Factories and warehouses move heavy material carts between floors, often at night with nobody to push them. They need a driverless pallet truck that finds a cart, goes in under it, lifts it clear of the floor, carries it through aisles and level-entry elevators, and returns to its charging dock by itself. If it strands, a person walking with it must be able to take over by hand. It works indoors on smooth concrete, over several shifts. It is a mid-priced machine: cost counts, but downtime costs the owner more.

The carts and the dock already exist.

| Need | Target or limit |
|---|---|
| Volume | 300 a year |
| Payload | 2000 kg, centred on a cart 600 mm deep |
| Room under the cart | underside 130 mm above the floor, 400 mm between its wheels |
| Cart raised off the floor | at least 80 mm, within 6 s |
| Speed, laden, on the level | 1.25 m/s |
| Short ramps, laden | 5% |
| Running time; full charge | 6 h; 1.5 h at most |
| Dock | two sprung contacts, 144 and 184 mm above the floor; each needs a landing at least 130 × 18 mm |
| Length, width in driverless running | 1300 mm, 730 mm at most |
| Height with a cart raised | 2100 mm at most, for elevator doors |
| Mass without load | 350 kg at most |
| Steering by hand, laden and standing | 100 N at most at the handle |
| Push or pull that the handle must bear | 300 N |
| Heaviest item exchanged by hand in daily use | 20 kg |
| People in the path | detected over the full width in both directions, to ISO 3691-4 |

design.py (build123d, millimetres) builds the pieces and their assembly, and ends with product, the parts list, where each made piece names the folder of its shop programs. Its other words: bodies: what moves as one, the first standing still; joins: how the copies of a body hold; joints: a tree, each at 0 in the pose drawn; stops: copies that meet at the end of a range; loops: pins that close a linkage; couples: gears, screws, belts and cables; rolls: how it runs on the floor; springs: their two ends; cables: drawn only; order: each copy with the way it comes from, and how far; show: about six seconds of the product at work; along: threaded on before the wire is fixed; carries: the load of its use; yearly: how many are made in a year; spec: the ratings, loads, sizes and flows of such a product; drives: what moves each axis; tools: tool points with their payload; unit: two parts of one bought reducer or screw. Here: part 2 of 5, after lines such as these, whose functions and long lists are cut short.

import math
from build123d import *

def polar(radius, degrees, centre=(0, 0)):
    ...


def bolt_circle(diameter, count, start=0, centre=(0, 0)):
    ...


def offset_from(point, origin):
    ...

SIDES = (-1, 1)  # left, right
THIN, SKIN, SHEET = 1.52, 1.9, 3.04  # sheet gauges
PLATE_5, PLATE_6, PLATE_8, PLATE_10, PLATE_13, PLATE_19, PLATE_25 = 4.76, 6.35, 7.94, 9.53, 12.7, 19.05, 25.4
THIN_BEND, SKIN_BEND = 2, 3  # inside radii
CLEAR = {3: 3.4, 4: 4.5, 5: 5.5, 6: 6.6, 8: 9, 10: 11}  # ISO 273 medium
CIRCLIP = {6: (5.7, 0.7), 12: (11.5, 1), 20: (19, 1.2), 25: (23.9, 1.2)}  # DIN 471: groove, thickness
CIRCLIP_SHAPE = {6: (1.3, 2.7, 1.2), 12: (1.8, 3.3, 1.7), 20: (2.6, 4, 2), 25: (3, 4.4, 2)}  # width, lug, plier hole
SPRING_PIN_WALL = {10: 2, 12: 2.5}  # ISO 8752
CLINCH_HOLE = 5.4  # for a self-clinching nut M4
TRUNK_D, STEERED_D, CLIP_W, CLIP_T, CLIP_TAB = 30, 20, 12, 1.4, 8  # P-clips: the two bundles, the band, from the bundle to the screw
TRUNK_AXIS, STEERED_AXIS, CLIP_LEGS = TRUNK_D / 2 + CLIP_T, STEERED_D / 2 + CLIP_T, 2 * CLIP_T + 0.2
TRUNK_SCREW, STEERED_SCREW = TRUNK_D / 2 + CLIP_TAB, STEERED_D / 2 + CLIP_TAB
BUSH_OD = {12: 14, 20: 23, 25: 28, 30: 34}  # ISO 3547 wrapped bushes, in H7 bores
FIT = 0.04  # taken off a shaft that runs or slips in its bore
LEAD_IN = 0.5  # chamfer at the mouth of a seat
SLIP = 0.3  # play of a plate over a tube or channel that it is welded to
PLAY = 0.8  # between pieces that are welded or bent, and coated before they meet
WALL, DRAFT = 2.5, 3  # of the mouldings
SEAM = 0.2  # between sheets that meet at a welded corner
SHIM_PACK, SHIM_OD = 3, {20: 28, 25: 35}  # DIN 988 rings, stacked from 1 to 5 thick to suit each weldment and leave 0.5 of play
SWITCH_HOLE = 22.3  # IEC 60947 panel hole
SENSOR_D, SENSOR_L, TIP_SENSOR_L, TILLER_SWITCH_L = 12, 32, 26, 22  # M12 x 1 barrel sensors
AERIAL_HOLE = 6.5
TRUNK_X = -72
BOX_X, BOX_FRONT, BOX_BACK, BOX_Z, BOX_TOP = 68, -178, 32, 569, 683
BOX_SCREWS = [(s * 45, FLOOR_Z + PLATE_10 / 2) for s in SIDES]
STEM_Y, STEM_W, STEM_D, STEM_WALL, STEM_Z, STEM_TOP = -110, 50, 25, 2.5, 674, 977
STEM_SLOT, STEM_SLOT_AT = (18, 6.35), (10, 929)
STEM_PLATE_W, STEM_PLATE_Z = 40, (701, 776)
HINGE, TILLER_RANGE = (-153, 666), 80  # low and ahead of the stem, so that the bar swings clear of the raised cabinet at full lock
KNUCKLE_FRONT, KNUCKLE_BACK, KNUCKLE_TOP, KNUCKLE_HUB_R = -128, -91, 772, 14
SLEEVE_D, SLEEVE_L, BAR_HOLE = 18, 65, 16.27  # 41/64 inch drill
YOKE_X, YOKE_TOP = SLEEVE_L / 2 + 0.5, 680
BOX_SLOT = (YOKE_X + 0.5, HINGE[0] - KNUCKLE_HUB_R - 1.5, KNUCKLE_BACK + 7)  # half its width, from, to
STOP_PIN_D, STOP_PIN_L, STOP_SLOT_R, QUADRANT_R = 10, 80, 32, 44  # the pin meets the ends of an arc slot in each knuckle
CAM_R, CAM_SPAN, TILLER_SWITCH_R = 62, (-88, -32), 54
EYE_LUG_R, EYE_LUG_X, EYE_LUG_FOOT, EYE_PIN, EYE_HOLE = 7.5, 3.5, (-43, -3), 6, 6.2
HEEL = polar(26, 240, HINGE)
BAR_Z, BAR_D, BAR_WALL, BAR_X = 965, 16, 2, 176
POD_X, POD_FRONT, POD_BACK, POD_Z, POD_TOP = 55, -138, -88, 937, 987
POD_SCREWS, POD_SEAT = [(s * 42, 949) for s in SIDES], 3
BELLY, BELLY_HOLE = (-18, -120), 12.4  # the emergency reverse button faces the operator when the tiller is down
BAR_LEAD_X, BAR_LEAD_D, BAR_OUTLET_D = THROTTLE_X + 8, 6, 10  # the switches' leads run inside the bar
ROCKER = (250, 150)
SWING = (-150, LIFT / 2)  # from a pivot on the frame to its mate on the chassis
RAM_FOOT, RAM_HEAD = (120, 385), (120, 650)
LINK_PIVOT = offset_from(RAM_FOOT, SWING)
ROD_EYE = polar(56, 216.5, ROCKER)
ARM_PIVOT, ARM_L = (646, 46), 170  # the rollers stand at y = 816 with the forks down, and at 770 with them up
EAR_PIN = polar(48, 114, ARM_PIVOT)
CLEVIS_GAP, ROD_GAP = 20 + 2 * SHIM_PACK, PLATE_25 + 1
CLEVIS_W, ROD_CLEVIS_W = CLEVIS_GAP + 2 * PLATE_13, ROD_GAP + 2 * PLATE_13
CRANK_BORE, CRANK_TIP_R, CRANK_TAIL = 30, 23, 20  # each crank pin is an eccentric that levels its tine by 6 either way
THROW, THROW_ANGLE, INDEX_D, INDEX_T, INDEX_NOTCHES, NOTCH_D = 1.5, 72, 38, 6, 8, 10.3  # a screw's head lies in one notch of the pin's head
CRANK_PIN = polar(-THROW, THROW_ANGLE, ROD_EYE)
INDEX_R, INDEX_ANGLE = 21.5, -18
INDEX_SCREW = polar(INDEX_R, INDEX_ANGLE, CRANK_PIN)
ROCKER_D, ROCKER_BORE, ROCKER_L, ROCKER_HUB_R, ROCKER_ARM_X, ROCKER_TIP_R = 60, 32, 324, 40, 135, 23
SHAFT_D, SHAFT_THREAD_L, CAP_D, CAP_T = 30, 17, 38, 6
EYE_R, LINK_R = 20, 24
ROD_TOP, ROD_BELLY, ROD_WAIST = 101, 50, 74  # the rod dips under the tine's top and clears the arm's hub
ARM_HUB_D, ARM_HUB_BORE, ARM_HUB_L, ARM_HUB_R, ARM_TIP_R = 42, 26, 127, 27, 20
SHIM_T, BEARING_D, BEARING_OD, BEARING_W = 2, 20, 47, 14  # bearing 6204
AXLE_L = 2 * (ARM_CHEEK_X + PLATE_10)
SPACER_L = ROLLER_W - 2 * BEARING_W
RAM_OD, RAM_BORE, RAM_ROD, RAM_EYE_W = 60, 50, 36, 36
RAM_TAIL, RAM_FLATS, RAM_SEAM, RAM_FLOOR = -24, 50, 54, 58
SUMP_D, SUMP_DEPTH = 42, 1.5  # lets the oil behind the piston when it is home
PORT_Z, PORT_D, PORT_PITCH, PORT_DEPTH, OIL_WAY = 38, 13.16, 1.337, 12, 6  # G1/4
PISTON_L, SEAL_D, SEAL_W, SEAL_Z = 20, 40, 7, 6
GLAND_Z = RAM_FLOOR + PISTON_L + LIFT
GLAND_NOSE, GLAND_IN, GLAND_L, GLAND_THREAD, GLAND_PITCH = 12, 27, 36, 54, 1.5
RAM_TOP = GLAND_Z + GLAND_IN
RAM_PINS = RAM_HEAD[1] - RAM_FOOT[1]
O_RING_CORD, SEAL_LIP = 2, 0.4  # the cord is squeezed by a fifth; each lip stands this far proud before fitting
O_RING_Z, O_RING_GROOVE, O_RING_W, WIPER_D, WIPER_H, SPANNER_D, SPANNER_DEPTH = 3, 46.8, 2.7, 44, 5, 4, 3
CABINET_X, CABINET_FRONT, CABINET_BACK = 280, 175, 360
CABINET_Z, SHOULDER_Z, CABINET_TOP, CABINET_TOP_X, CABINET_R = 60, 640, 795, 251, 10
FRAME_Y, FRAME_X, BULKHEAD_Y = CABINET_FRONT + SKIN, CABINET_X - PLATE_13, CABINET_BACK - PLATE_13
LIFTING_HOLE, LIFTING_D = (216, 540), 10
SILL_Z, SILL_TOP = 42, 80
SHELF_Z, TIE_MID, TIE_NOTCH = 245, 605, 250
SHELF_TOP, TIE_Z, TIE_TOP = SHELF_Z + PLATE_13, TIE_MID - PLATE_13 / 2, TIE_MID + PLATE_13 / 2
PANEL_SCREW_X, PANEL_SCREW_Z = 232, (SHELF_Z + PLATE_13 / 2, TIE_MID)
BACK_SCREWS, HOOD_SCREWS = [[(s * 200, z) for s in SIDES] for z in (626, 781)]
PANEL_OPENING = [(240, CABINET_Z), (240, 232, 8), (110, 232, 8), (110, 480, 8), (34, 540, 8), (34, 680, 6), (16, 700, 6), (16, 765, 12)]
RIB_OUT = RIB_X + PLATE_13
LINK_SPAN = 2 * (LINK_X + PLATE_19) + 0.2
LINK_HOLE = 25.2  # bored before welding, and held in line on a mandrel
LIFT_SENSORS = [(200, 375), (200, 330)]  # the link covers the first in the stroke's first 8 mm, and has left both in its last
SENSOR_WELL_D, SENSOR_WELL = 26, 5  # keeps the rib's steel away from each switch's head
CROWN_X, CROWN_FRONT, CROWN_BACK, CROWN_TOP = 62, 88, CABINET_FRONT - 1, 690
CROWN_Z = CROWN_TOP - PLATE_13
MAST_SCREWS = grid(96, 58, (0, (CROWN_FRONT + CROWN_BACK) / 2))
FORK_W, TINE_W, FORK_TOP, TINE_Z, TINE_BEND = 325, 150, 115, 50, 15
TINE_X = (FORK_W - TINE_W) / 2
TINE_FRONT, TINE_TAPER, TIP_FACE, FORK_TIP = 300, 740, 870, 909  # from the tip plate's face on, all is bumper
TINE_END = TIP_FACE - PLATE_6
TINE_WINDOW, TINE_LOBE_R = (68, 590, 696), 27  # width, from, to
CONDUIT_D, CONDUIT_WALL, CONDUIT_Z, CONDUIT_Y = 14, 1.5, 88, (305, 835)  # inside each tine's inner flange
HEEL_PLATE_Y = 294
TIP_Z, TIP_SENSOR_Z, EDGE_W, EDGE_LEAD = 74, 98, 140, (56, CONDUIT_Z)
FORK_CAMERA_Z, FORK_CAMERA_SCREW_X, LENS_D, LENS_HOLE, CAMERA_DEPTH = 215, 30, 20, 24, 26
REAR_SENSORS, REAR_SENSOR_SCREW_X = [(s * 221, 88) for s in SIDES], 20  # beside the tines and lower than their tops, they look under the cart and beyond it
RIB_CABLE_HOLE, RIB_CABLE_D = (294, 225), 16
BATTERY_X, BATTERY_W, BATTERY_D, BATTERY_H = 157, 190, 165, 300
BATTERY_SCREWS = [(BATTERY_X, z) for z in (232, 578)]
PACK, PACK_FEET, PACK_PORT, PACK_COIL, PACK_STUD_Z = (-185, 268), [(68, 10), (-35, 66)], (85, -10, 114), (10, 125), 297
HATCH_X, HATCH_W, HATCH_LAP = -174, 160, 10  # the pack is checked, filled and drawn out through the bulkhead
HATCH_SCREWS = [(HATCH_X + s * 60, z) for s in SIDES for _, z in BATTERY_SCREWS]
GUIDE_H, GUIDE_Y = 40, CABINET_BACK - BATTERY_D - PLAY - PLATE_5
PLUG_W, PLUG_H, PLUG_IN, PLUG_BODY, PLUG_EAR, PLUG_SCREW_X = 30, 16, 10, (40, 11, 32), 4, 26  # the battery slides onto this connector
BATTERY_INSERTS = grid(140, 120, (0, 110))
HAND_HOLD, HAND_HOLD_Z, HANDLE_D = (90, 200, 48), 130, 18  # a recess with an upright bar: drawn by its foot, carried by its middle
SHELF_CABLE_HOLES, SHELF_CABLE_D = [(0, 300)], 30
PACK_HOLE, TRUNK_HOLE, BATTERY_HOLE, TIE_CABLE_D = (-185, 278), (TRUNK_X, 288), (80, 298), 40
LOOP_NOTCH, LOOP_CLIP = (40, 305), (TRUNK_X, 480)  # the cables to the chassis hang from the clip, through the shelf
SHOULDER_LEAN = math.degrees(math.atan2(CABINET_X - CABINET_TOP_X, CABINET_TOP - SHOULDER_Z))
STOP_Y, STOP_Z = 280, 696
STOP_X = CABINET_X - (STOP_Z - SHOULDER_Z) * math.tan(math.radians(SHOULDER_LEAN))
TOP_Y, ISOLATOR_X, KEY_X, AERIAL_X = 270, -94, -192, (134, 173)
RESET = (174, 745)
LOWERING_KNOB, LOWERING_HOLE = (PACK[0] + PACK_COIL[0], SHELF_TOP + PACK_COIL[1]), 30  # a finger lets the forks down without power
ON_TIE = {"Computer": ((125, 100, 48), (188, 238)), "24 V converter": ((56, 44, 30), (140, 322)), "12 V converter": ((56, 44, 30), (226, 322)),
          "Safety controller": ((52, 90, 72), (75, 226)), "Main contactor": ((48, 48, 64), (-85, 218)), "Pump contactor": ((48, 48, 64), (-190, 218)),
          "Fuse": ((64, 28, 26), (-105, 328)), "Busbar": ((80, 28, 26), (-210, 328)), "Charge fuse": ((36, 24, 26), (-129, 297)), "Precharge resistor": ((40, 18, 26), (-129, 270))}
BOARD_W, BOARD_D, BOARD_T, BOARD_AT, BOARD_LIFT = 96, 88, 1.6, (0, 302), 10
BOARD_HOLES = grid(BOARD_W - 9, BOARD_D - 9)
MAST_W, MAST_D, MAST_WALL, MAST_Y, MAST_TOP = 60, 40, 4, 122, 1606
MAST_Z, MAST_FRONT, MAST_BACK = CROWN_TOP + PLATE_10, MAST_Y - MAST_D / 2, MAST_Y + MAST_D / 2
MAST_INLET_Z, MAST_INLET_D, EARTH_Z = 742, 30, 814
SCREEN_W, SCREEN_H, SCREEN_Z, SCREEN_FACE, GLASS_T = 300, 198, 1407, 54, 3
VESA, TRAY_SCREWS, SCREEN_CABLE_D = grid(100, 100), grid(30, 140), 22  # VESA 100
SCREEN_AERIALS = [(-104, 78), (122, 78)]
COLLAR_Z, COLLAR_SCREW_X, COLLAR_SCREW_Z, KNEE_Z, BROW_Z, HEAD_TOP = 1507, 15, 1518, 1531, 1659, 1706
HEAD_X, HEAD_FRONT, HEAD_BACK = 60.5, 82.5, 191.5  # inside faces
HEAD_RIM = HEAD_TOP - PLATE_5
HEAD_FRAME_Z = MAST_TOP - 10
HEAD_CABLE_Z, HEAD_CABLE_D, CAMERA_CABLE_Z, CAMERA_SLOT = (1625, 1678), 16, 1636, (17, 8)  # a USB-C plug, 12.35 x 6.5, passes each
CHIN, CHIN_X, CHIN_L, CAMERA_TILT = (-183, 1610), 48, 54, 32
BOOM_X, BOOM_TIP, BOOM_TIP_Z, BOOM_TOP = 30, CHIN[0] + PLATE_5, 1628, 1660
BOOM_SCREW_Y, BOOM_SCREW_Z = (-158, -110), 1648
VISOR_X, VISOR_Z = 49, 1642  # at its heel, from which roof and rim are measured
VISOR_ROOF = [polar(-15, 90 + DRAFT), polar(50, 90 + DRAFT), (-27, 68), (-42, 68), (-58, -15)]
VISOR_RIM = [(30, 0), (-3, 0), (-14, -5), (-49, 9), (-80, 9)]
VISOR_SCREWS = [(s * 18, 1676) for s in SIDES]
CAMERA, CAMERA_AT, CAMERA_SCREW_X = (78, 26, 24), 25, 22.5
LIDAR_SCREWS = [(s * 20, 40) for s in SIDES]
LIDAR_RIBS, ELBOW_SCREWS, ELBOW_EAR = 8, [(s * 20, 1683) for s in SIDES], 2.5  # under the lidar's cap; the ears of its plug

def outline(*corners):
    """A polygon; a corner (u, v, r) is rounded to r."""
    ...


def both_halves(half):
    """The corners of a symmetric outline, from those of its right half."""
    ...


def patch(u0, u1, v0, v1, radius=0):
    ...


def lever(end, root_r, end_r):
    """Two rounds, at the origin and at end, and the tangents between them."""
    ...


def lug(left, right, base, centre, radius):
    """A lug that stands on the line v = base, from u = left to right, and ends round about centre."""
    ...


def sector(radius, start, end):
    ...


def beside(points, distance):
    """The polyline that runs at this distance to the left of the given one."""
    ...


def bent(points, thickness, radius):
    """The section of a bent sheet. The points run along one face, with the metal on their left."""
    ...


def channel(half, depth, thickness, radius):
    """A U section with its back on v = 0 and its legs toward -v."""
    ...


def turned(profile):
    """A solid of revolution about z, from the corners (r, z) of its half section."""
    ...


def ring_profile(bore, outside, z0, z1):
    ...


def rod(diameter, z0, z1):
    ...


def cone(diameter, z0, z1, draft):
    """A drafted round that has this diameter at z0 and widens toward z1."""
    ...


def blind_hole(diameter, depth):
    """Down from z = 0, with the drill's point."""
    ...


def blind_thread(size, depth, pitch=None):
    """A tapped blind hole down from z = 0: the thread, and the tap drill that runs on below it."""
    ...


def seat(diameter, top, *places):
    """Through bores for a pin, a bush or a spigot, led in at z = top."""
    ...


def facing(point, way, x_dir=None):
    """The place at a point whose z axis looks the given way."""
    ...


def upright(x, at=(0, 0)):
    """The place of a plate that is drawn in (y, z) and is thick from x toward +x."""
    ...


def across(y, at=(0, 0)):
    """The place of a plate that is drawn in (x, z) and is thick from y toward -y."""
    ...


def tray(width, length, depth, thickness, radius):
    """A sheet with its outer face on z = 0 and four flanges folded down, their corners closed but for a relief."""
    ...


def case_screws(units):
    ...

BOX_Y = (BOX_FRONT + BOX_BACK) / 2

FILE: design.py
def make_tiller_box():
    """About the middle of its top."""
    slot_x, slot_front, slot_back = BOX_SLOT
    with BuildPart() as box:
        add(tray(2 * BOX_X, BOX_BACK - BOX_FRONT, BOX_TOP - BOX_Z, THIN, THIN_BEND))
        with BuildSketch():
            add(patch(-slot_x, slot_x, slot_front - BOX_Y, slot_back - BOX_Y, 1))
        extrude(amount=-THIN, mode=Mode.SUBTRACT)
        with Locations(*[across(BOX_BACK - BOX_Y, (x, z - BOX_TOP)) for x, z in BOX_SCREWS]):
            Hole(CLEAR[4] / 2, 2 * THIN)
    return box.part


# ================================================================ tiller
def make_tiller_stem():
    """About the middle of its foot."""
    with BuildPart() as stem:
        with BuildSketch():
            RectangleRounded(STEM_W, STEM_D, STEM_WALL + 0.5)
            RectangleRounded(STEM_W - 2 * STEM_WALL, STEM_D - 2 * STEM_WALL, 0.5, mode=Mode.SUBTRACT)
        extrude(amount=STEM_TOP - STEM_Z)
        with Locations(upright(0, (0, BAR_Z - STEM_Z))):
            Hole(BAR_HOLE / 2)
        with BuildSketch(Plane.XZ):
            with Locations((STEM_SLOT_AT[0], STEM_SLOT_AT[1] - STEM_Z)):
                SlotOverall(*STEM_SLOT)
        extrude(amount=STEM_D, mode=Mode.SUBTRACT)
    return stem.part


def make_stem_plate():
    """Doubles the stem's front wall between the knuckles."""
    with BuildPart() as plate:
        with BuildSketch():
            RectangleRounded(STEM_PLATE_W, STEM_PLATE_Z[1] - STEM_PLATE_Z[0], 3, align=(Align.CENTER, Align.MIN))
        extrude(amount=PLATE_5)
    return plate.part


def make_tiller_knuckle():
    """About the hinge. One lies on each side of the stem; inside the box it is the stop quadrant and the switches' cam."""
    front, back, top = KNUCKLE_FRONT - HINGE[0], KNUCKLE_BACK - HINGE[0], KNUCKLE_TOP - HINGE[1]
    inset = math.degrees(SLIP / STOP_SLOT_R)
    with BuildPart() as knuckle:
        with BuildSketch():
            add(outline((0, 0), (back, 0, 6), (back, top, 10), (front, top, 10), (front, KNUCKLE_HUB_R, 8), (0, KNUCKLE_HUB_R)))
            Circle(KNUCKLE_HUB_R)
            add([sector(QUADRANT_R, -TILLER_RANGE - 22, 0), sector(CAM_R, *CAM_SPAN)])
            SlotArc(CenterArc((0, 0), STOP_SLOT_R, -inset, 2 * inset - TILLER_RANGE, mode=Mode.PRIVATE), STOP_PIN_D + 2 * SLIP, mode=Mode.SUBTRACT)
            Circle((SLEEVE_D + SLIP) / 2, mode=Mode.SUBTRACT)
        extrude(amount=PLATE_6)
    return knuckle.part


def make_tiller_heel():
    """About the hinge; the gas spring pushes on its eye."""
    return lever_plate(offset_from(HEEL, HINGE), (KNUCKLE_HUB_R - 1, EYE_LUG_R), (SLEEVE_D + SLIP, EYE_PIN), PLATE_5)


def bushed_tube_profile(bore, outside, length, seat_d, seat_depth):
    """A tube about its middle, with a seat for a bush in each end."""
    end = length / 2
    half = [(outside / 2, end - LEAD_IN), (outside / 2 - LEAD_IN, end), (seat_d / 2 + LEAD_IN, end), (seat_d / 2, end - LEAD_IN), (seat_d / 2, end - seat_depth), (bore / 2, end - seat_depth)]
    return half + [(r, -z) for r, z in reversed(half)]


SLEEVE_PROFILE = bushed_tube_profile(13, SLEEVE_D, SLEEVE_L, BUSH_OD[12], 10)


def make_tiller_sleeve():
    return turned(SLEEVE_PROFILE)


def make_handlebar():
    with BuildPart() as bar:
        add(turned(ring_profile(BAR_D - 2 * BAR_WALL, BAR_D, -BAR_X, BAR_X)))
        with Locations(across(0)):
            Hole(BAR_OUTLET_D / 2)
        with Locations(*[across(0, (0, s * BAR_LEAD_X)) for s in SIDES]):
            add(rod(BAR_LEAD_D, 0, BAR_D), mode=Mode.SUBTRACT)
    return bar.part


POD_DEPTH = {-1: STEM_Y - POD_FRONT, 1: POD_BACK - STEM_Y}
BELLY_PLACE = Pos(BELLY[0], 0, POD_TOP - BAR_Z) * Rot(DRAFT, 0, 0) * Pos(0, BELLY[1] - STEM_Y)


def pod_bosses(side):
    return [facing((x, 0, z - BAR_Z), (0, side, 0)) for x, z in POD_SCREWS]


def pod_skin(side, inset=0):
    """The outside of the switch pod's front (-1) or back (1) half, about the middle of the handlebar."""
    with BuildPart() as skin:
        with BuildSketch(Plane.XZ):
            add(patch(inset - POD_X, POD_X - inset, POD_Z - BAR_Z + inset, POD_TOP - BAR_Z - inset, 8 - inset))
        extrude(amount=POD_DEPTH[side] - inset, dir=(0, side, 0), taper=DRAFT)
        fillet(skin.faces().sort_by(Axis.Y)[-(side > 0)].edges(), 5 - inset)
        if side > 0 and not inset:
            with Locations(*pod_bosses(side)):
                add(cone(7.2, POD_SEAT, POD_DEPTH[side], 0.7), mode=Mode.SUBTRACT)  # wells for the screws' heads
    return skin.part


def pod_half(side):
    floor, boss = POD_DEPTH[side] - WALL, 5.6 if side > 0 else 3.3
    with BuildPart() as pod:
        add(pod_skin(side))
        add(pod_skin(side, WALL), mode=Mode.SUBTRACT)
        with Locations(*pod_bosses(side)):
            add(turned([(0, 0), (boss, 0), (boss + 0.3, floor, 0.8), (boss + 2, floor), (0, floor + 1)]))
            add(cone(3.8, POD_SEAT, 0, 1) if side > 0 else cone(2.45, floor, 0, 0.55), mode=Mode.SUBTRACT)
        add(pod_skin(side), mode=Mode.INTERSECT)
        with Locations(upright(0)):
            Hole((BAR_D + 0.4) / 2)
        with BuildSketch(Plane.XZ):
            with Locations((0, POD_Z - BAR_Z)):
                Rectangle(STEM_W + 2, 4 * WALL)
        extrude(amount=(STEM_D + 0.6) / 2, dir=(0, side, 0), taper=DRAFT, mode=Mode.SUBTRACT)
    return pod.part


def make_pod_front():
    with BuildPart() as pod:
        add(pod_half(-1))
        with Locations(BELLY_PLACE):
            Hole(BELLY_HOLE / 2, 2 * WALL)
    return pod.part


def make_pod_back():
    return pod_half(1)


# ================================================================ lift linkage
def pin_profile(size, grip):
    """A headed pin: the head lies below z = 0, the circlip's groove just beyond the grip."""
    groove, clip = CIRCLIP[size]
    r, start, end = (size - FIT) / 2, grip + PLAY, grip + PLAY + clip + 3.1
    return [(0, -3), (size / 2 + 2.5, -3), (size / 2 + 3, -2.5), (size / 2 + 3, 0), (r, 0), (r, start), (groove / 2, start), (groove / 2, start + clip + 0.1),
            (r, start + clip + 0.1), (r, end - 1), (r - 1, end), (0, end)]


PINS = {"Clevis pin": (20, CLEVIS_W), "Ear pin": (25, ROD_CLEVIS_W), "Ram pin": (20, 2 * RIB_OUT), "Link pin": (25, LINK_SPAN), "Arm pin": (25, TINE_W + SHIM_PACK), "Tiller pin": (12, 2 * (YOKE_X + PLATE_6))}
GRIPS = {name: grip for name, (_, grip) in PINS.items()} | {"Eye pin": 2 * (EYE_LUG_X + PLATE_5), "Crank pin": ROD_CLEVIS_W}


def make_clevis_pin():
    return turned(pin_profile(*PINS["Clevis pin"]))


def make_ear_pin():
    return turned(pin_profile(*PINS["Ear pin"]))


THROW_FROM, THROW_TO = PLATE_13 + 0.3, PLATE_13 + ROD_GAP - 0.3
CRANK_PIN_HEAD = [(0, -INDEX_T), (INDEX_D / 2 - 0.5, -INDEX_T), (INDEX_D / 2, 0.5 - INDEX_T), (INDEX_D / 2, 0), ((CRANK_BORE - FIT) / 2, 0),
                  ((CRANK_BORE - FIT) / 2, THROW_FROM - LEAD_IN), ((CRANK_BORE - FIT) / 2 - LEAD_IN, THROW_FROM)]
CRANK_PIN_TAIL = [((CRANK_TAIL - FIT) / 2, THROW_TO), *pin_profile(CRANK_TAIL, ROD_CLEVIS_W)[5:]]
NOTCHES = bolt_circle(2 * INDEX_R, INDEX_NOTCHES, INDEX_ANGLE - THROW_ANGLE)


def make_crank_pin():
    """Its head lies below z = 0. It steps down from crank to crank, and the push rod's journal stands off toward +x."""
    with BuildPart() as pin:
        add(turned(CRANK_PIN_HEAD + [((CRANK_TAIL - FIT) / 2, THROW_FROM)] + CRANK_PIN_TAIL[1:]))
        with Locations((THROW, 0)):
            add(rod(25 - FIT, THROW_FROM, THROW_TO))
        with Locations(*NOTCHES):
            Hole(NOTCH_D / 2)
    return pin.part


def make_ram_pin():
    return turned(pin_profile(*PINS["Ram pin"]))


def make_link_pin():
    return turned(pin_profile(*PINS["Link pin"]))


def make_arm_pin():
    return turned(pin_profile(*PINS["Arm pin"]))


def make_tiller_pin():
    return turned(pin_profile(*PINS["Tiller pin"]))


def make_rocker_shaft():
    with BuildPart() as shaft:
        add(rod(SHAFT_D - FIT, -CABINET_X, CABINET_X))
        with Locations(*[facing((0, 0, s * CABINET_X), (0, 0, s)) for s in SIDES]):
            add(blind_thread(8, SHAFT_THREAD_L), mode=Mode.SUBTRACT)
    return shaft.part


CAP_PROFILE = [(CLEAR[8] / 2, 0), (CAP_D / 2, 0), (CAP_D / 2, CAP_T - 1), (CAP_D / 2 - 1, CAP_T), (2.24 * 8 / 2, CAP_T), (CLEAR[8] / 2, CAP_T - (2.24 * 8 - CLEAR[8]) / 2)]
ROCKER_PROFILE = bushed_tube_profile(ROCKER_BORE, ROCKER_D, ROCKER_L, BUSH_OD[SHAFT_D], 30)
ARM_HUB_PROFILE = bushed_tube_profile(ARM_HUB_BORE, ARM_HUB_D, ARM_HUB_L, BUSH_OD[25], 25)
AXLE_PROFILE = [(0, -AXLE_L / 2), (9, -AXLE_L / 2), (9.985, 1 - AXLE_L / 2), (9.985, AXLE_L / 2 - 1), (9, AXLE_L / 2), (0, AXLE_L / 2)]
SPACER_PROFILE = ring_profile(BEARING_D + 0.5, 26, -SPACER_L / 2, SPACER_L / 2)


def make_shaft_cap():
    return turned(CAP_PROFILE)


def make_rocker_tube():
    return turned(ROCKER_PROFILE)


def make_arm_hub():
    return turned(ARM_HUB_PROFILE)


def make_roller_axle():
    return turned(AXLE_PROFILE)


def make_roller_spacer():
    return turned(SPACER_PROFILE)


def lever_plate(end, radii, holes, thickness):
    with BuildPart() as plate:
        with BuildSketch():
            add(lever(end, *radii))
        extrude(amount=thickness)
        for diameter, place in zip(holes, ((0, 0), end)):
            seat(diameter, thickness, place)
    return plate.part


def make_rocker_arm():
    with BuildPart() as arm:
        add(lever_plate(SWING, (ROCKER_HUB_R, ROCKER_TIP_R), (ROCKER_D + SLIP, BUSH_OD[20]), PLATE_19))
        with Locations(offset_from(CRANK_PIN, ROCKER)):
            Hole(CRANK_BORE / 2 + 1.5)  # lets the boring bar through to the cranks
    return arm.part


def make_rocker_crank():
    with BuildPart() as crank:
        add(lever_plate(offset_from(CRANK_PIN, ROCKER), (ROCKER_HUB_R, CRANK_TIP_R), (ROCKER_D + SLIP, CRANK_BORE), PLATE_13))
        with Locations(offset_from(INDEX_SCREW, ROCKER)):
            Hole(6 / 2)
    return crank.part


def make_upper_link():
    return lever_plate(SWING, (LINK_R, LINK_R), (BUSH_OD[25], BUSH_OD[25]), PLATE_19)


def make_arm_ear():
    return lever_plate(offset_from(EAR_PIN, ARM_PIVOT), (ARM_HUB_R, EYE_R), (ARM_HUB_D + SLIP, 25), PLATE_13)


def make_arm_cheek():
    with BuildPart() as cheek:
        add(lever_plate((ARM_L, 0), (ARM_HUB_R, ARM_TIP_R), (ARM_HUB_D + SLIP, BEARING_D), PLATE_10))
        with Locations(upright(ARM_L, (0, PLATE_10 / 2))):
            add(rod(5, 0, ARM_TIP_R), mode=Mode.SUBTRACT)  # for the axle's set screw
    return cheek.part


def make_push_rod():
    """About its front eye."""
    corners = [polar(EYE_R - 1, 50, ROD_EYE), (ROCKER[0] + 8, ROD_TOP, 40), (EAR_PIN[0], ROD_TOP), (EAR_PIN[0], ROD_WAIST), (EAR_PIN[0] - 50, ROD_WAIST, 40),
               (ROCKER[0] + 10, ROD_BELLY, 40), polar(EYE_R - 1, 235, ROD_EYE)]
    eyes = [(0, 0), offset_from(EAR_PIN, ROD_EYE)]
    with BuildPart() as push_rod:
        with BuildSketch():
            add(outline(*[(*offset_from(corner, ROD_EYE), *corner[2:]) for corner in corners]))
            with Locations(*eyes):
                Circle(EYE_R)
        extrude(amount=PLATE_25)
        seat(BUSH_OD[25], PLATE_25, *eyes)
    return push_rod.part


# ================================================================ ram
RAM_BASE_PROFILE = [(0, RAM_TAIL), (RAM_OD / 2 - 5, RAM_TAIL), (RAM_OD / 2, RAM_TAIL + 5), (RAM_OD / 2, RAM_SEAM), (RAM_BORE / 2 - 0.05, RAM_SEAM),
                    (RAM_BORE / 2 - 0.05, RAM_FLOOR - 0.5), (RAM_BORE / 2 - 0.55, RAM_FLOOR), (SUMP_D / 2, RAM_FLOOR), (SUMP_D / 2, RAM_FLOOR - SUMP_DEPTH), (0, RAM_FLOOR - SUMP_DEPTH)]
THREAD_Z, THREAD_CORE = GLAND_Z + GLAND_NOSE, GLAND_THREAD - 1.6
RAM_TUBE_PROFILE = [(RAM_BORE / 2, RAM_SEAM), (RAM_OD / 2, RAM_SEAM), (RAM_OD / 2, RAM_TOP), (GLAND_THREAD / 2, RAM_TOP), (GLAND_THREAD / 2, THREAD_Z),
                    (THREAD_CORE / 2, THREAD_Z), (THREAD_CORE / 2, THREAD_Z - 2.5), (RAM_BORE / 2, THREAD_Z - 4.5)]
PISTON_R, ROD_R, NOSE_R = RAM_BORE / 2 - 0.04, (RAM_ROD - 0.06) / 2, (RAM_BORE - 0.06) / 2
SKIRT_R = RAM_BORE / 2 - 0.25  # on the seal's wet side the piston clears what the base's weld draws in
RAM_ROD_PROFILE = [(0, RAM_FLOOR), (SKIRT_R - 1, RAM_FLOOR), (SKIRT_R, RAM_FLOOR + 1), (SKIRT_R, RAM_FLOOR + SEAL_Z), (SEAL_D / 2, RAM_FLOOR + SEAL_Z),
                   (SEAL_D / 2, RAM_FLOOR + SEAL_Z + SEAL_W + 0.5), (PISTON_R, RAM_FLOOR + SEAL_Z + SEAL_W + 0.5), (PISTON_R, RAM_FLOOR + PISTON_L), (ROD_R, RAM_FLOOR + PISTON_L),
                   (ROD_R, RAM_PINS + 19), (ROD_R - 1.5, RAM_PINS + 22), (0, RAM_PINS + 22)]
GLAND_TOP, GLAND_RELIEF = GLAND_Z + GLAND_L, 3
GLAND_PROFILE = [(RAM_ROD / 2, GLAND_Z), (NOSE_R - 0.8, GLAND_Z), (NOSE_R, GLAND_Z + 0.8), (NOSE_R, GLAND_Z + O_RING_Z), (O_RING_GROOVE / 2, GLAND_Z + O_RING_Z),
                 (O_RING_GROOVE / 2, GLAND_Z + O_RING_Z + O_RING_W), (NOSE_R, GLAND_Z + O_RING_Z + O_RING_W), (NOSE_R, THREAD_Z), (GLAND_THREAD / 2, THREAD_Z + 1.5),
                 (GLAND_THREAD / 2, RAM_TOP - GLAND_RELIEF), (NOSE_R, RAM_TOP - GLAND_RELIEF), (NOSE_R, RAM_TOP), (RAM_OD / 2, RAM_TOP), (RAM_OD / 2, GLAND_TOP),
                 (WIPER_D / 2, GLAND_TOP), (WIPER_D / 2, GLAND_TOP - WIPER_H), (RAM_ROD / 2, GLAND_TOP - WIPER_H)]


def make_ram_base():
    with BuildPart() as base:
        add(turned(RAM_BASE_PROFILE))
        with BuildSketch(Plane.XZ):
            for s in SIDES:
                add(patch(s * RAM_EYE_W / 2, s * RAM_OD, RAM_TAIL, RAM_FLATS))
        extrude(amount=RAM_OD, both=True, mode=Mode.SUBTRACT)
        with Locations(upright(0)):
            Hole(20 / 2)
        with Locations(facing((-RAM_EYE_W / 2, 0, PORT_Z), (-1, 0, 0))):
            add(blind_thread(PORT_D, PORT_DEPTH, PORT_PITCH), mode=Mode.SUBTRACT)
        add(rod(OIL_WAY, PORT_Z - 2, RAM_FLOOR), mode=Mode.SUBTRACT)
    return base.part


def make_ram_barrel():
    with BuildPart() as tube:
        add(turned(RAM_TUBE_PROFILE))
        with Locations(upright(0, (0, GLAND_Z - 3))):
            add(rod(2, 0, RAM_OD), mode=Mode.SUBTRACT)  # vents and drains the room round the rod
    return tube.part


def make_ram_rod():
    with BuildPart() as ram_rod:
        add(turned(RAM_ROD_PROFILE))
        with Locations(upright(0, (0, RAM_PINS))):
            Hole(25 / 2)
    return ram_rod.part


def make_ram_gland():
    with BuildPart() as gland:
        add(turned(GLAND_PROFILE))
        with Locations(*[facing((s * RAM_OD / 2, 0, (RAM_TOP + GLAND_TOP) / 2 - 0.5), (s, 0, 0)) for s in SIDES]):
            add(blind_hole(SPANNER_D, SPANNER_DEPTH), mode=Mode.SUBTRACT)  # for a pin spanner
    return gland.part


# ================================================================ fork frame
def make_frame_side():
    with BuildPart() as side:
        with BuildSketch():
            add(outline((FRAME_Y, CABINET_Z), (CABINET_BACK, CABINET_Z, 6), (CABINET_BACK, SHOULDER_Z), (FRAME_Y, SHOULDER_Z)))
        extrude(amount=PLATE_13)
        seat(SHAFT_D, PLATE_13, ROCKER)
        with Locations(LIFTING_HOLE):
            Hole(LIFTING_D / 2)
    return side.part

LENSES = [(0, FORK_CAMERA_Z), *REAR_SENSORS]
FORK_CAMERA_SCREWS = [(s * FORK_CAMERA_SCREW_X, FORK_CAMERA_Z) for s in SIDES]
REAR_SENSOR_SCREWS = [(x + s * REAR_SENSOR_SCREW_X, z) for x, z in REAR_SENSORS for s in SIDES]


def make_bulkhead():
    with BuildPart() as bulkhead:
        with BuildSketch():
            add(patch(-FRAME_X, FRAME_X, CABINET_Z, SHOULDER_Z))
            with Locations(*[(s * TINE_X, 0) for s in SIDES]):
                add(patch(-(TINE_W + SLIP) / 2, (TINE_W + SLIP) / 2, 0, FORK_TOP, TINE_BEND + PLATE_8), mode=Mode.SUBTRACT)
            for x, width in ((BATTERY_X, BATTERY_W + 4), (HATCH_X, HATCH_W)):
                with Locations((x, SHELF_TOP)):
                    add(patch(-width / 2, width / 2, -1, BATTERY_H + 3, 2), mode=Mode.SUBTRACT)
        extrude(amount=PLATE_13)
        for diameter, places in ((6, BATTERY_SCREWS), (5, [*BACK_SCREWS, *HATCH_SCREWS, polar(TRUNK_SCREW, 0, LOOP_CLIP)]), (LENS_HOLE, LENSES), (CLEAR[4], FORK_CAMERA_SCREWS + REAR_SENSOR_SCREWS)):
            with Locations(*places):
                Hole(diameter / 2)
    return bulkhead.part


def cross_plate(cable_holes, cable_d):
    """A plate between the frame's sides, with two threads in its front edge for the front panel."""
    with BuildPart() as plate:
        with BuildSketch():
            add(patch(-FRAME_X, FRAME_X, FRAME_Y, BULKHEAD_Y))
            with Locations(*cable_holes):
                Circle(cable_d / 2, mode=Mode.SUBTRACT)
        extrude(amount=PLATE_13)
        with Locations(*[across(FRAME_Y, (s * PANEL_SCREW_X, PLATE_13 / 2)) for s in SIDES]):
            add(blind_thread(5, 11), mode=Mode.SUBTRACT)
    return plate.part


PACK_SCREWS = [(PACK[0] + u, PACK[1] + v) for u, v in PACK_FEET]
BOARD_POSTS = [(BOARD_AT[0] + u, BOARD_AT[1] + v) for u, v in BOARD_HOLES]


def make_shelf():
    with BuildPart() as shelf:
        add(cross_plate(SHELF_CABLE_HOLES, SHELF_CABLE_D))
        with BuildSketch():
            add(patch(TRUNK_X - LOOP_NOTCH[0] / 2, TRUNK_X + LOOP_NOTCH[0] / 2, FRAME_Y - 20, LOOP_NOTCH[1], 16))
        extrude(amount=PLATE_13, mode=Mode.SUBTRACT)
        with Locations(*PACK_SCREWS):
            Hole(8 / 2)
    return shelf.part


def make_tie_plate():
    with BuildPart() as tie:
        add(cross_plate([PACK_HOLE, TRUNK_HOLE, BATTERY_HOLE], TIE_CABLE_D))
        with BuildSketch():
            add(patch(-RIB_OUT - SLIP / 2, RIB_OUT + SLIP / 2, FRAME_Y, TIE_NOTCH + SLIP))
        extrude(amount=PLATE_13, mode=Mode.SUBTRACT)
        for diameter, places in ((5, case_screws(ON_TIE)), (3, BOARD_POSTS)):
            with Locations(*places):
                Hole(diameter / 2)
    return tie.part


def make_battery_guide():
    """A fence on the shelf, round the battery's sides and front; the middle of its front lies on the origin."""
    with BuildPart() as guide:
        with BuildSketch():
            add(channel(BATTERY_W / 2 + PLATE_5 + 1, BATTERY_D - 20, PLATE_5, 5))
        extrude(amount=GUIDE_H)
        with BuildSketch(Plane.XZ):
            with Locations((0, GUIDE_H / 2)):
                RectangleRounded(PLUG_W + 2, PLUG_H + 2, 2)
                with GridLocations(2 * PLUG_SCREW_X, 0, 2, 1):
                    Circle(4 / 2)
        extrude(amount=PLATE_5, mode=Mode.SUBTRACT)
    return guide.part


BATTERY_PLATE_SCREWS = [(BATTERY_X + u, SHELF_TOP + v) for u, v in BATTERY_INSERTS]


def make_battery_plate():
    """Screwed to the battery, and drawn out with it."""
    with BuildPart() as plate:
        with BuildSketch():
            add(patch(BATTERY_X - BATTERY_W / 2 - 10, BATTERY_X + BATTERY_W / 2 + 10, BATTERY_SCREWS[0][1] - 14, BATTERY_SCREWS[1][1] + 14, 8))
            with Locations((BATTERY_X, SHELF_TOP + HAND_HOLD_Z)):
                RectangleRounded(*HAND_HOLD[:2], 12, mode=Mode.SUBTRACT)
        extrude(amount=SKIN)
        with Locations(*BATTERY_SCREWS, *BATTERY_PLATE_SCREWS):
            Hole(CLEAR[6] / 2)
    return plate.part


def make_pack_hatch():
    half = HATCH_W / 2 + HATCH_LAP
    with BuildPart() as hatch:
        with BuildSketch():
            add(patch(HATCH_X - half, HATCH_X + half, HATCH_SCREWS[0][1] - 14, HATCH_SCREWS[1][1] + 14, 8))
        extrude(amount=SKIN)
        with Locations(*HATCH_SCREWS):
            Hole(CLEAR[6] / 2)
    return hatch.part


def make_sill():
    with BuildPart() as sill:
        with BuildSketch():
            add(outline(*both_halves([(FRAME_X - 12, SILL_Z), (FRAME_X, CABINET_Z), (FRAME_X, SILL_TOP)])))
        extrude(amount=PLATE_13)
    return sill.part


def make_heel_plate():
    """Lies on the tines' roots, and carries the push rods' reaction out to the pivot ribs."""
    with BuildPart() as heel:
        with BuildSketch():
            add(patch(-FORK_W / 2, FORK_W / 2, HEEL_PLATE_Y, BULKHEAD_Y))
        extrude(amount=PLATE_19)
    return heel.part


def make_pivot_rib():
    with BuildPart() as rib:
        with BuildSketch():
            add(patch(FRAME_Y + PLATE_13, BULKHEAD_Y, CABINET_Z, SHELF_Z))
        extrude(amount=PLATE_13)
        seat(SHAFT_D, PLATE_13, ROCKER)
        with Locations(RIB_CABLE_HOLE):
            Hole(RIB_CABLE_D / 2)
    return rib.part


def make_head_rib():
    """The gooseneck that reaches over the ram. It serves both sides, with a switch's well in each face."""
    chin = RAM_HEAD[1] + RAM_TAIL
    with BuildPart() as rib:
        with BuildSketch():
            add(outline((FRAME_Y + 4, SHELF_TOP), (BULKHEAD_Y, SHELF_TOP), (BULKHEAD_Y, TIE_Z), (TIE_NOTCH, TIE_Z), (TIE_NOTCH, CROWN_Z - 30, 20), (TIE_NOTCH - 40, CROWN_Z, 20),
                        (CROWN_FRONT + 6, CROWN_Z), (CROWN_FRONT + 6, chin, 16), (RAM_HEAD[0] + 34, chin, 10), (FRAME_Y + 4, chin - 80, 30)))
        extrude(amount=PLATE_13)
        seat(20, PLATE_13, RAM_HEAD)
        seat(LINK_HOLE, PLATE_13, LINK_PIVOT)
        with Locations((*LIFT_SENSORS[0], PLATE_13), facing((*LIFT_SENSORS[1], 0), (0, 0, -1))):
            CounterBoreHole(SENSOR_D / 2, SENSOR_WELL_D / 2, SENSOR_WELL)
    return rib.part


def mast_seat(thickness, hole):
    with BuildPart() as plate:
        with BuildSketch():
            add(patch(-CROWN_X, CROWN_X, CROWN_FRONT, CROWN_BACK, 8))
        extrude(amount=thickness)
        with Locations(*MAST_SCREWS):
            Hole(hole / 2)
    return plate.part


def make_crown_plate():
    return mast_seat(PLATE_13, 10)


def make_fork_tine():
    """About the middle of its top face; y is the truck's."""
    depth, pivot = FORK_TOP - TINE_Z, (ARM_PIVOT[0], ARM_PIVOT[1] - FORK_TOP)
    with BuildPart() as tine:
        with BuildSketch(Plane.XZ.offset(-TINE_FRONT)):
            add(channel(TINE_W / 2, depth, PLATE_8, TINE_BEND))
        extrude(amount=TINE_FRONT - TINE_END)
        with BuildSketch(Plane.YZ.offset(-TINE_W / 2), Plane.YZ.offset(TINE_W / 2 - PLATE_8)):
            add(lug(pivot[0] - 70, pivot[0] + 70, -depth, (pivot[0], pivot[1] - 3), TINE_LOBE_R - 3))
        extrude(amount=PLATE_8)
        with BuildSketch(Plane.YZ):
            add(outline((TINE_TAPER, -depth), (TINE_END, -depth), (TINE_END, TIP_Z - FORK_TOP)))
        extrude(amount=TINE_W, both=True, mode=Mode.SUBTRACT)
        with BuildSketch():
            add(patch(-TINE_WINDOW[0] / 2, TINE_WINDOW[0] / 2, *TINE_WINDOW[1:], 8))
        extrude(amount=-PLATE_8, mode=Mode.SUBTRACT)
        with Locations(upright(0, pivot)):
            Hole(25 / 2)
    return tine.part


def make_tip_plate():
    """Caps the tine. Turned over, it serves the other side."""
    with BuildPart() as tip:
        with BuildSketch():
            add(outline(*both_halves([(TINE_W / 2, TIP_Z), (TINE_W / 2, FORK_TOP, TINE_BEND + PLATE_8)])))
        extrude(amount=PLATE_6)
        with Locations((0, TIP_SENSOR_Z)):
            Hole(SENSOR_D / 2)
        with Locations(EDGE_LEAD):
            Hole(8 / 2)
    return tip.part


def make_conduit():
    return turned(ring_profile(CONDUIT_D - 2 * CONDUIT_WALL, CONDUIT_D, 0, CONDUIT_Y[1] - CONDUIT_Y[0]))


# ================================================================ cabinet hood
SHOULDERS = [(CABINET_X, SHOULDER_Z), (CABINET_TOP_X, CABINET_TOP, CABINET_R + SKIN)]
STOP_WAYS = [(s * math.cos(math.radians(SHOULDER_LEAN)), 0, math.sin(math.radians(SHOULDER_LEAN))) for s in SIDES]
STOP_PLACES = [facing((s * STOP_X, STOP_Y, STOP_Z), way) for s, way in zip(SIDES, STOP_WAYS)]


def make_cabinet_top():
    hem = polar(0.4, 90 + SHOULDER_LEAN, SHOULDERS[0])
    with BuildPart() as top:
        with BuildSketch(Plane.XZ.offset(-FRAME_Y)):
            add(bent(both_halves([hem, SHOULDERS[1][:2]]), SKIN, CABINET_R))
        extrude(amount=FRAME_Y - CABINET_BACK)
        with Locations(*STOP_PLACES, *[Pos(x, TOP_Y, CABINET_TOP) for x in (ISOLATOR_X, KEY_X)]):
            Hole(SWITCH_HOLE / 2, 2 * SKIN)
        with Locations(*[(x, TOP_Y, CABINET_TOP) for x in AERIAL_X]):
            Hole(AERIAL_HOLE / 2, 2 * SKIN)
    return top.part


PANEL_SCREWS = [(s * PANEL_SCREW_X, z) for s in SIDES for z in PANEL_SCREW_Z]


def make_cabinet_front():
    with BuildPart() as front:
        with BuildSketch():
            add(outline(*both_halves([*reversed(PANEL_OPENING), (CABINET_X, CABINET_Z), *SHOULDERS])))
        extrude(amount=SKIN)
        for diameter, places in ((CLEAR[6], PANEL_SCREWS), (SWITCH_HOLE, [RESET]), (LOWERING_HOLE, [LOWERING_KNOB])):
            with Locations(*places):
                Hole(diameter / 2)
    return front.part


def make_hood_tab():
    """About the screw of the back panel that it takes."""
    with BuildPart() as tab:
        with BuildSketch():
            add(lug(-14, 14, CABINET_TOP - SKIN - HOOD_SCREWS[0][1], (0, 0), 10))
        extrude(amount=PLATE_6)
        Hole(5 / 2)
    return tab.part


def make_cabinet_back():
    """The service panel: fuses, plugs and board lie behind it."""
    with BuildPart() as back:
        with BuildSketch():
            add(outline(*both_halves([(CABINET_X, BACK_SCREWS[0][1] - 14, 3), *SHOULDERS])))
            with Locations((0, 720)):
                with GridLocations(70, 14, 5, 4):
                    SlotOverall(56, 5, mode=Mode.SUBTRACT)  # vents
        extrude(amount=SKIN)
        with Locations(*BACK_SCREWS, *HOOD_SCREWS):
            Hole(CLEAR[6] / 2)
    return back.part


# ================================================================ mast, screen and head
def make_mast_foot():
    return mast_seat(PLATE_10, CLEAR[10])


COLLAR_SCREWS = [(s * COLLAR_SCREW_X, COLLAR_SCREW_Z) for s in SIDES]


def make_mast():
    """About its own axis; z is the truck's."""
    front_holes = [(4, [*COLLAR_SCREWS, (0, EARTH_Z), *[(x, SCREEN_Z + z) for x, z in TRAY_SCREWS]]), (SCREEN_CABLE_D, [(0, SCREEN_Z)])]
    with BuildPart() as mast:
        with BuildSketch(Plane.XY.offset(MAST_Z)):
            RectangleRounded(MAST_W, MAST_D, MAST_WALL + 1)
            RectangleRounded(MAST_W - 2 * MAST_WALL, MAST_D - 2 * MAST_WALL, 1, mode=Mode.SUBTRACT)
        extrude(amount=MAST_TOP - MAST_Z)
        for diameter, places in front_holes:
            with Locations(*[across(-MAST_D / 2, place) for place in places]):
                Hole(diameter / 2, 2 * MAST_WALL)
        with Locations(across(MAST_D / 2, (0, MAST_INLET_Z))):
            Hole(MAST_INLET_D / 2, 2 * MAST_WALL)
    return mast.part


def make_screen_tray():
    """About the middle of its back; its y is the truck's -z."""
    with BuildPart() as screen_tray:
        add(tray(SCREEN_W, SCREEN_H, MAST_FRONT - SCREEN_FACE - GLASS_T, SKIN, THIN_BEND))
        for diameter, places in ((CLEAR[4], VESA + TRAY_SCREWS), (SCREEN_CABLE_D, [(0, 0)])):
            with Locations(*places):
                Hole(diameter / 2)
        with Locations(*[across(-SCREEN_H / 2, (x, y - MAST_FRONT)) for x, y in SCREEN_AERIALS]):
            Hole(AERIAL_HOLE / 2, 2 * SKIN)
    return screen_tray.part


def flare(collar, brow):
    """The inside face of one wall of the head, from the collar up: (across, z)."""
    return [(collar, COLLAR_Z), (collar, KNEE_Z), (brow, BROW_Z), (brow, HEAD_RIM)]


FRONT_FLARE, BACK_FLARE, SIDE_FLARE = flare(MAST_FRONT, HEAD_FRONT), flare(MAST_BACK + PLAY, HEAD_BACK), flare((MAST_W + PLAY) / 2, HEAD_X)


def head_end_wall(face):
    with BuildPart() as wall:
        with BuildSketch(Plane.YZ):
            add(bent(face, THIN, THIN_BEND))
        extrude(amount=2 * HEAD_X, both=True)
        with BuildSketch(Plane.XZ):
            add(outline(*both_halves(beside(SIDE_FLARE, -THIN))))
        extrude(amount=-2 * HEAD_BACK, mode=Mode.INTERSECT)
    return wall.part


FRONT_LEAN = (HEAD_FRONT - MAST_FRONT) / (BROW_Z - KNEE_Z)
BOOM_INLET = facing((0, MAST_FRONT + FRONT_LEAN * (HEAD_CABLE_Z[0] - KNEE_Z), HEAD_CABLE_Z[0]), (0, -1, FRONT_LEAN))


def make_head_front():
    with BuildPart() as front:
        add(head_end_wall(FRONT_FLARE))
        with Locations(*[across(MAST_FRONT, place) for place in COLLAR_SCREWS]):
            Hole(CLEAR[4] / 2, 2 * THIN)
        with Locations(BOOM_INLET, across(HEAD_FRONT, (0, HEAD_CABLE_Z[1]))):
            Hole(HEAD_CABLE_D / 2, 2 * THIN)
        with Locations(*[across(HEAD_FRONT, place) for place in ELBOW_SCREWS]):
            Hole(CLINCH_HOLE / 2, 2 * THIN)
    return front.part


def make_head_back():
    return head_end_wall(BACK_FLARE[::-1])


def head_side(side):
    with BuildPart() as wall:
        with BuildSketch(Plane.XZ):
            add(bent([(side * x, z) for x, z in SIDE_FLARE][::-side], THIN, THIN_BEND))
        extrude(amount=-2 * HEAD_BACK)
        with BuildSketch(Plane.YZ):
            add(outline(*beside(FRONT_FLARE, -SEAM), *reversed(beside(BACK_FLARE, SEAM))))
        extrude(amount=2 * HEAD_X, both=True, mode=Mode.INTERSECT)
    return wall.part


def make_head_left():
    return head_side(-1)


def make_head_right():
    return head_side(1)


def make_head_frame():
    """Welded into the head, it steadies it on the mast's end."""
    share = (HEAD_FRAME_Z - KNEE_Z) / (BROW_Z - KNEE_Z)
    front, back, side = (knee + share * (brow - knee) for _, (knee, _), (brow, _), _ in (FRONT_FLARE, BACK_FLARE, SIDE_FLARE))
    with BuildPart() as frame:
        with BuildSketch():
            add(patch(-side, side, front, back, 2))
            with Locations((0, MAST_Y)):
                RectangleRounded(MAST_W + PLAY, MAST_D + PLAY, MAST_WALL, mode=Mode.SUBTRACT)
        extrude(amount=SHEET)
    return frame.part


def make_head_lid():
    with BuildPart() as lid:
        with BuildSketch():
            add(patch(-HEAD_X - THIN, HEAD_X + THIN, HEAD_FRONT - THIN, HEAD_BACK + THIN, 1))
        extrude(amount=PLATE_5)
        with Locations(*[(x, MAST_Y + y) for x, y in LIDAR_SCREWS]):
            Hole(4 / 2)
    return lid.part


BOOM_FACE = beside(FRONT_FLARE, THIN + 0.1)
BOOM_ROOT = (BOOM_FACE[1][0] - 0.3, KNEE_Z + 2)
BOOM_RISE = math.degrees(math.atan2(BOOM_TIP_Z - BOOM_ROOT[1], BOOM_ROOT[0] - BOOM_TIP))
BOOM_IN = BOOM_X - SKIN
LID_X = BOOM_IN - 0.05  # the lid's flanges spring in between the sides


def make_boom_side():
    with BuildPart() as side:
        with BuildSketch():
            add(outline(BOOM_ROOT, BOOM_FACE[2], (BOOM_FACE[2][0], BOOM_TOP), (BOOM_TIP, BOOM_TOP), (BOOM_TIP, BOOM_TIP_Z)))
        extrude(amount=SKIN)
        with Locations(*[(y, BOOM_SCREW_Z) for y in BOOM_SCREW_Y]):
            Hole(CLEAR[4] / 2)
    return side.part


def make_boom_floor():
    """From its root toward -y, before it is raised."""
    with BuildPart() as floor:
        with BuildSketch():
            add(patch(-BOOM_IN, BOOM_IN, -math.dist(BOOM_ROOT, (BOOM_TIP, BOOM_TIP_Z)), -1.2))
        extrude(amount=SKIN)
    return floor.part


def make_boom_lid():
    with BuildPart() as lid:
        with BuildSketch(Plane.XZ.offset(-BOOM_TIP)):
            add(channel(LID_X, 19, SKIN, THIN_BEND))
        extrude(amount=BOOM_TIP - (HEAD_FRONT - 6))
        with Locations(*[upright(0, (y, BOOM_SCREW_Z - BOOM_TOP)) for y in BOOM_SCREW_Y]):
            Hole(CLINCH_HOLE / 2)
    return lid.part


CHIN_PLACE = Pos(0, *CHIN) * Rot(CAMERA_TILT, 0, 0)
VISOR_PLACE = Pos(0, CHIN[0], VISOR_Z) * Rot(-DRAFT, 0, 0)


def make_camera_bracket():
    """Closes the boom's tip, and is bent forward into the chin that carries the camera."""
    with BuildPart() as bracket:
        with BuildSketch(Plane.YZ):
            add(bent([(CHIN[0], VISOR_SCREWS[0][1] + 10), CHIN, polar(CHIN_L, 180 + CAMERA_TILT, CHIN)], PLATE_5, 5))
        extrude(amount=BOOM_X, both=True)
        with BuildSketch(Plane(CHIN_PLACE)):
            add(patch(-CHIN_X, CHIN_X, -CHIN_L, -8, 7))
        extrude(amount=-PLATE_5)
        with Locations(*[across(CHIN[0], place) for place in VISOR_SCREWS]):
            Hole(CLEAR[4] / 2, 2 * PLATE_5)
        with BuildSketch(Plane(across(CHIN[0], (0, CAMERA_CABLE_Z)))):
            SlotOverall(*CAMERA_SLOT)
        extrude(amount=-PLATE_5, mode=Mode.SUBTRACT)
        with Locations(*[CHIN_PLACE * Pos(s * CAMERA_SCREW_X, -CAMERA_AT) for s in SIDES]):
            Hole(CLEAR[3] / 2, 2 * PLATE_5)
    return bracket.part


def visor_skin(inset=0):
    back, *roof, front = beside(VISOR_ROOF, inset)
    half = VISOR_X - inset
    with BuildPart() as skin:
        with BuildSketch(Plane.YZ):
            add(outline(back, *[(*corner, 7 - inset) for corner in roof], front))
        extrude(amount=2 * half, both=True)
        with BuildSketch(Plane.XZ):
            add(outline(*both_halves([polar(reach, 90 + DRAFT / 2, (half, 0)) for reach in (-20, 80)])))
        extrude(amount=80, both=True, mode=Mode.INTERSECT)
        sides = skin.faces().sort_by(Axis.X)
        fillet([edge for face in (sides[0], sides[-1]) for edge in face.edges() if edge.center().Z > 0], 5 - inset)
    return skin.part


def below_visor():
    with BuildPart() as room:
        with BuildSketch(Plane.YZ):
            add(outline(*VISOR_RIM, (VISOR_RIM[-1][0], -40), (VISOR_RIM[0][0], -40)))
        extrude(amount=2 * VISOR_X, both=True)
    return room.part


def visor_shell():
    with BuildPart() as shell:
        add(visor_skin())
        add([visor_skin(WALL), below_visor()], mode=Mode.SUBTRACT)
    return shell.part


def make_camera_visor():
    with BuildPart() as visor:
        add(visor_shell())
        with Locations(*[VISOR_PLACE.inverse() * across(CHIN[0], place) for place in VISOR_SCREWS]):
            Hole(CLEAR[4] / 2, 2 * WALL)
    return visor.part


def make_visor_clamp():
    with BuildPart() as clamp:
        with BuildSketch():
            SlotCenterToCenter(2 * VISOR_SCREWS[1][0], 14)
        extrude(amount=PLATE_5)
        with Locations(*[(x, 0) for x, _ in VISOR_SCREWS]):
            Hole(4 / 2)
    return clamp.part


def make_controller_board():
    with BuildPart() as board:
        with BuildSketch():
            Rectangle(BOARD_W, BOARD_D)
        extrude(amount=BOARD_T)
        with Locations(*BOARD_HOLES):
            Hole(3.2 / 2)
    return board.part


# ================================================================ standard parts
def socket_screw(head, size, key, depth):
    with BuildPart() as screw:
        add(turned(head))
        with BuildSketch(Plane.XY.offset(max(z for _, z in head))):
            RegularPolygon(key / 2, 6, major_radius=False)
        extrude(amount=-depth, mode=Mode.SUBTRACT)
    return screw.part


def shank(size, length):
    return [(0, -length), (0.4 * size, -length), (size / 2, 0.1 * size - length)]


def make_cap_screw(size, length):
    head, key = {3: (5.5, 2.5), 4: (7, 3), 5: (8.5, 4), 6: (10, 5), 8: (13, 6), 10: (16, 8)}[size]
    return socket_screw([*shank(size, length), (size / 2, 0), (head / 2, 0), (head / 2, 0.9 * size), (head / 2 - 0.1 * size, size), (0, size)], size, key, 0.55 * size)


def make_button_screw(size, length):
    head, key = {4: (7.6, 2.5), 5: (9.5, 3)}[size]
    dome = [(head / 2, 0.08 * size), (0.45 * head, 0.22 * size), (0.33 * head, 0.43 * size), (0.2 * head, 0.55 * size), (0, 0.55 * size)]
    return socket_screw([*shank(size, length), (size / 2, 0), (head / 2, 0), *dome], size, key, 0.33 * size)


def make_countersunk_screw(size, length):
    return socket_screw([*shank(size, length), (size / 2, -0.62 * size), (1.12 * size, 0), (0, 0)], size, 0.6 * size, 0.45 * size)


def make_set_screw(size, length):
    return socket_screw([*shank(size, length), (size / 2, 0), (0, 0)], size, size / 2, 0.6 * size)


def make_tapping_screw():
    return turned([(0, -16), (0.35, -16), (1.75, -13.2), (1.75, 0), (3.3, 0), (3.3, 1.7), (2.25, 2.9), (0, 2.9)])


def make_thumb_screw():
    return turned([*shank(6, 10), (3, 0), (12, 0), (12, 4.5), (11.5, 5), (0, 5)])


def make_nut(size, flats, height):
    with BuildPart() as nut:
        with BuildSketch():
            RegularPolygon(flats / 2, 6, major_radius=False)
            Circle(size / 2, mode=Mode.SUBTRACT)
        extrude(amount=height)
    return nut.part


def make_hex_screw(size, length, flats, height):
    with BuildPart() as screw:
        with BuildSketch():
            RegularPolygon(flats / 2, 6, major_radius=False)
        extrude(amount=height)
        add(turned([*shank(size, length), (size / 2, 0), (0, 0)]))
    return screw.part


def make_shim_pack(size):
    return make_ring(size + 0.1, SHIM_OD[size], SHIM_PACK)


def make_standoff():
    with BuildPart() as standoff:
        with BuildSketch():
            RegularPolygon(5.5 / 2, 6, major_radius=False)
        extrude(amount=BOARD_LIFT)
        add(rod(3, -6, 0))
        add(rod(3, BOARD_LIFT - 7, BOARD_LIFT), mode=Mode.SUBTRACT)
    return standoff.part


def make_clinch_nut():
    return turned([(2, -0.9), (CLINCH_HOLE / 2, -0.9), (CLINCH_HOLE / 2, 0), (3.95, 0), (3.95, 2), (2, 2)])


def make_spring_pin(size, length):
    r, wall, lead = size / 2, SPRING_PIN_WALL[size], 2
    with BuildPart() as pin:
        add(turned([(r - wall, 0), (r - wall / 2, 0), (r, lead), (r, length - lead), (r - wall / 2, length), (r - wall, length)]))
        with Locations((0, -r, length / 2)):
            Box(size / 10, size, length, mode=Mode.SUBTRACT)
    return pin.part


def make_eye_pin():
    return turned(pin_profile(EYE_PIN, GRIPS["Eye pin"]))


def make_p_clip(bundle):
    """The bundle runs along y, and the screw stands toward +x."""
    axis, screw = bundle / 2 + CLIP_T, bundle / 2 + CLIP_TAB
    r, bend, upper = axis - CLIP_T / 2, 1 + CLIP_T / 2, CLIP_LEGS - CLIP_T / 2
    fall = math.degrees(math.asin((axis - upper - bend) / (r + bend)))
    knee, end = (r + bend) * math.cos(math.radians(fall)), screw + CLIP_W / 2
    with BuildPart() as band:
        with BuildLine(Plane.XZ) as path:
            Line((end, CLIP_T / 2), (0, CLIP_T / 2))
            CenterArc((0, axis), r, -90, -270 - fall)
            CenterArc((knee, upper + bend), bend, 180 - fall, 90 + fall)
            Line((knee, upper), (end, upper))
        with BuildSketch(Plane(origin=(end, 0, CLIP_T / 2), x_dir=(0, 1, 0), z_dir=(-1, 0, 0))):
            Rectangle(CLIP_W, CLIP_T)
        sweep(path=path.line)
        with Locations((screw, 0)):
            Cylinder(5.3 / 2, 10, mode=Mode.SUBTRACT)
        fillet(band.edges().filter_by(Axis.Z).group_by(Axis.X)[-1], 0.4 * CLIP_W)
    return band.part


def make_ring(bore, outside, length):
    return turned(ring_profile(bore, outside, 0, length))


def make_bush(size, length):
    r, lead = BUSH_OD[size] / 2, 0.4
    return turned([(size / 2, 0), (r - lead, 0), (r, lead), (r, length - lead), (r - lead, length), (size / 2, length)])


def make_circlip(size):
    (groove, thickness), (width, lug_h, hole) = CIRCLIP[size], CIRCLIP_SHAPE[size]
    r, gap = groove / 2, 0.18 * size
    across_gap = gap / 2 + hole
    with BuildPart() as clip:
        with BuildSketch():
            with Locations((0, 0.2 * width)):
                Circle(r + 0.8 * width)
            add(patch(-across_gap - hole, across_gap + hole, -r - lug_h, -0.6 * r))
            Circle(r + lug_h, mode=Mode.INTERSECT)
            Circle(r, mode=Mode.SUBTRACT)
            Rectangle(gap, size + lug_h, align=(Align.CENTER, Align.MAX), mode=Mode.SUBTRACT)
            with Locations(*[(s * across_gap, -math.sqrt((r + lug_h - hole) ** 2 - across_gap**2)) for s in SIDES]):
                Circle(hole / 2, mode=Mode.SUBTRACT)
        extrude(amount=thickness)
    return clip.part


def make_o_ring():
    with BuildPart() as o_ring:
        Torus((O_RING_GROOVE + O_RING_CORD) / 2, O_RING_CORD / 2)
    return o_ring.part


def make_piston_seal():
    inner, outer, lip = SEAL_D / 2, RAM_BORE / 2, SEAL_LIP
    return turned([(inner - lip, 0), (inner + 1.3, 0), (inner + 2.5, 3.5), (outer - 1.3, 0), (outer + lip, 0), (outer + lip, 2), (outer, SEAL_W), (inner, SEAL_W), (inner - lip, 2)])
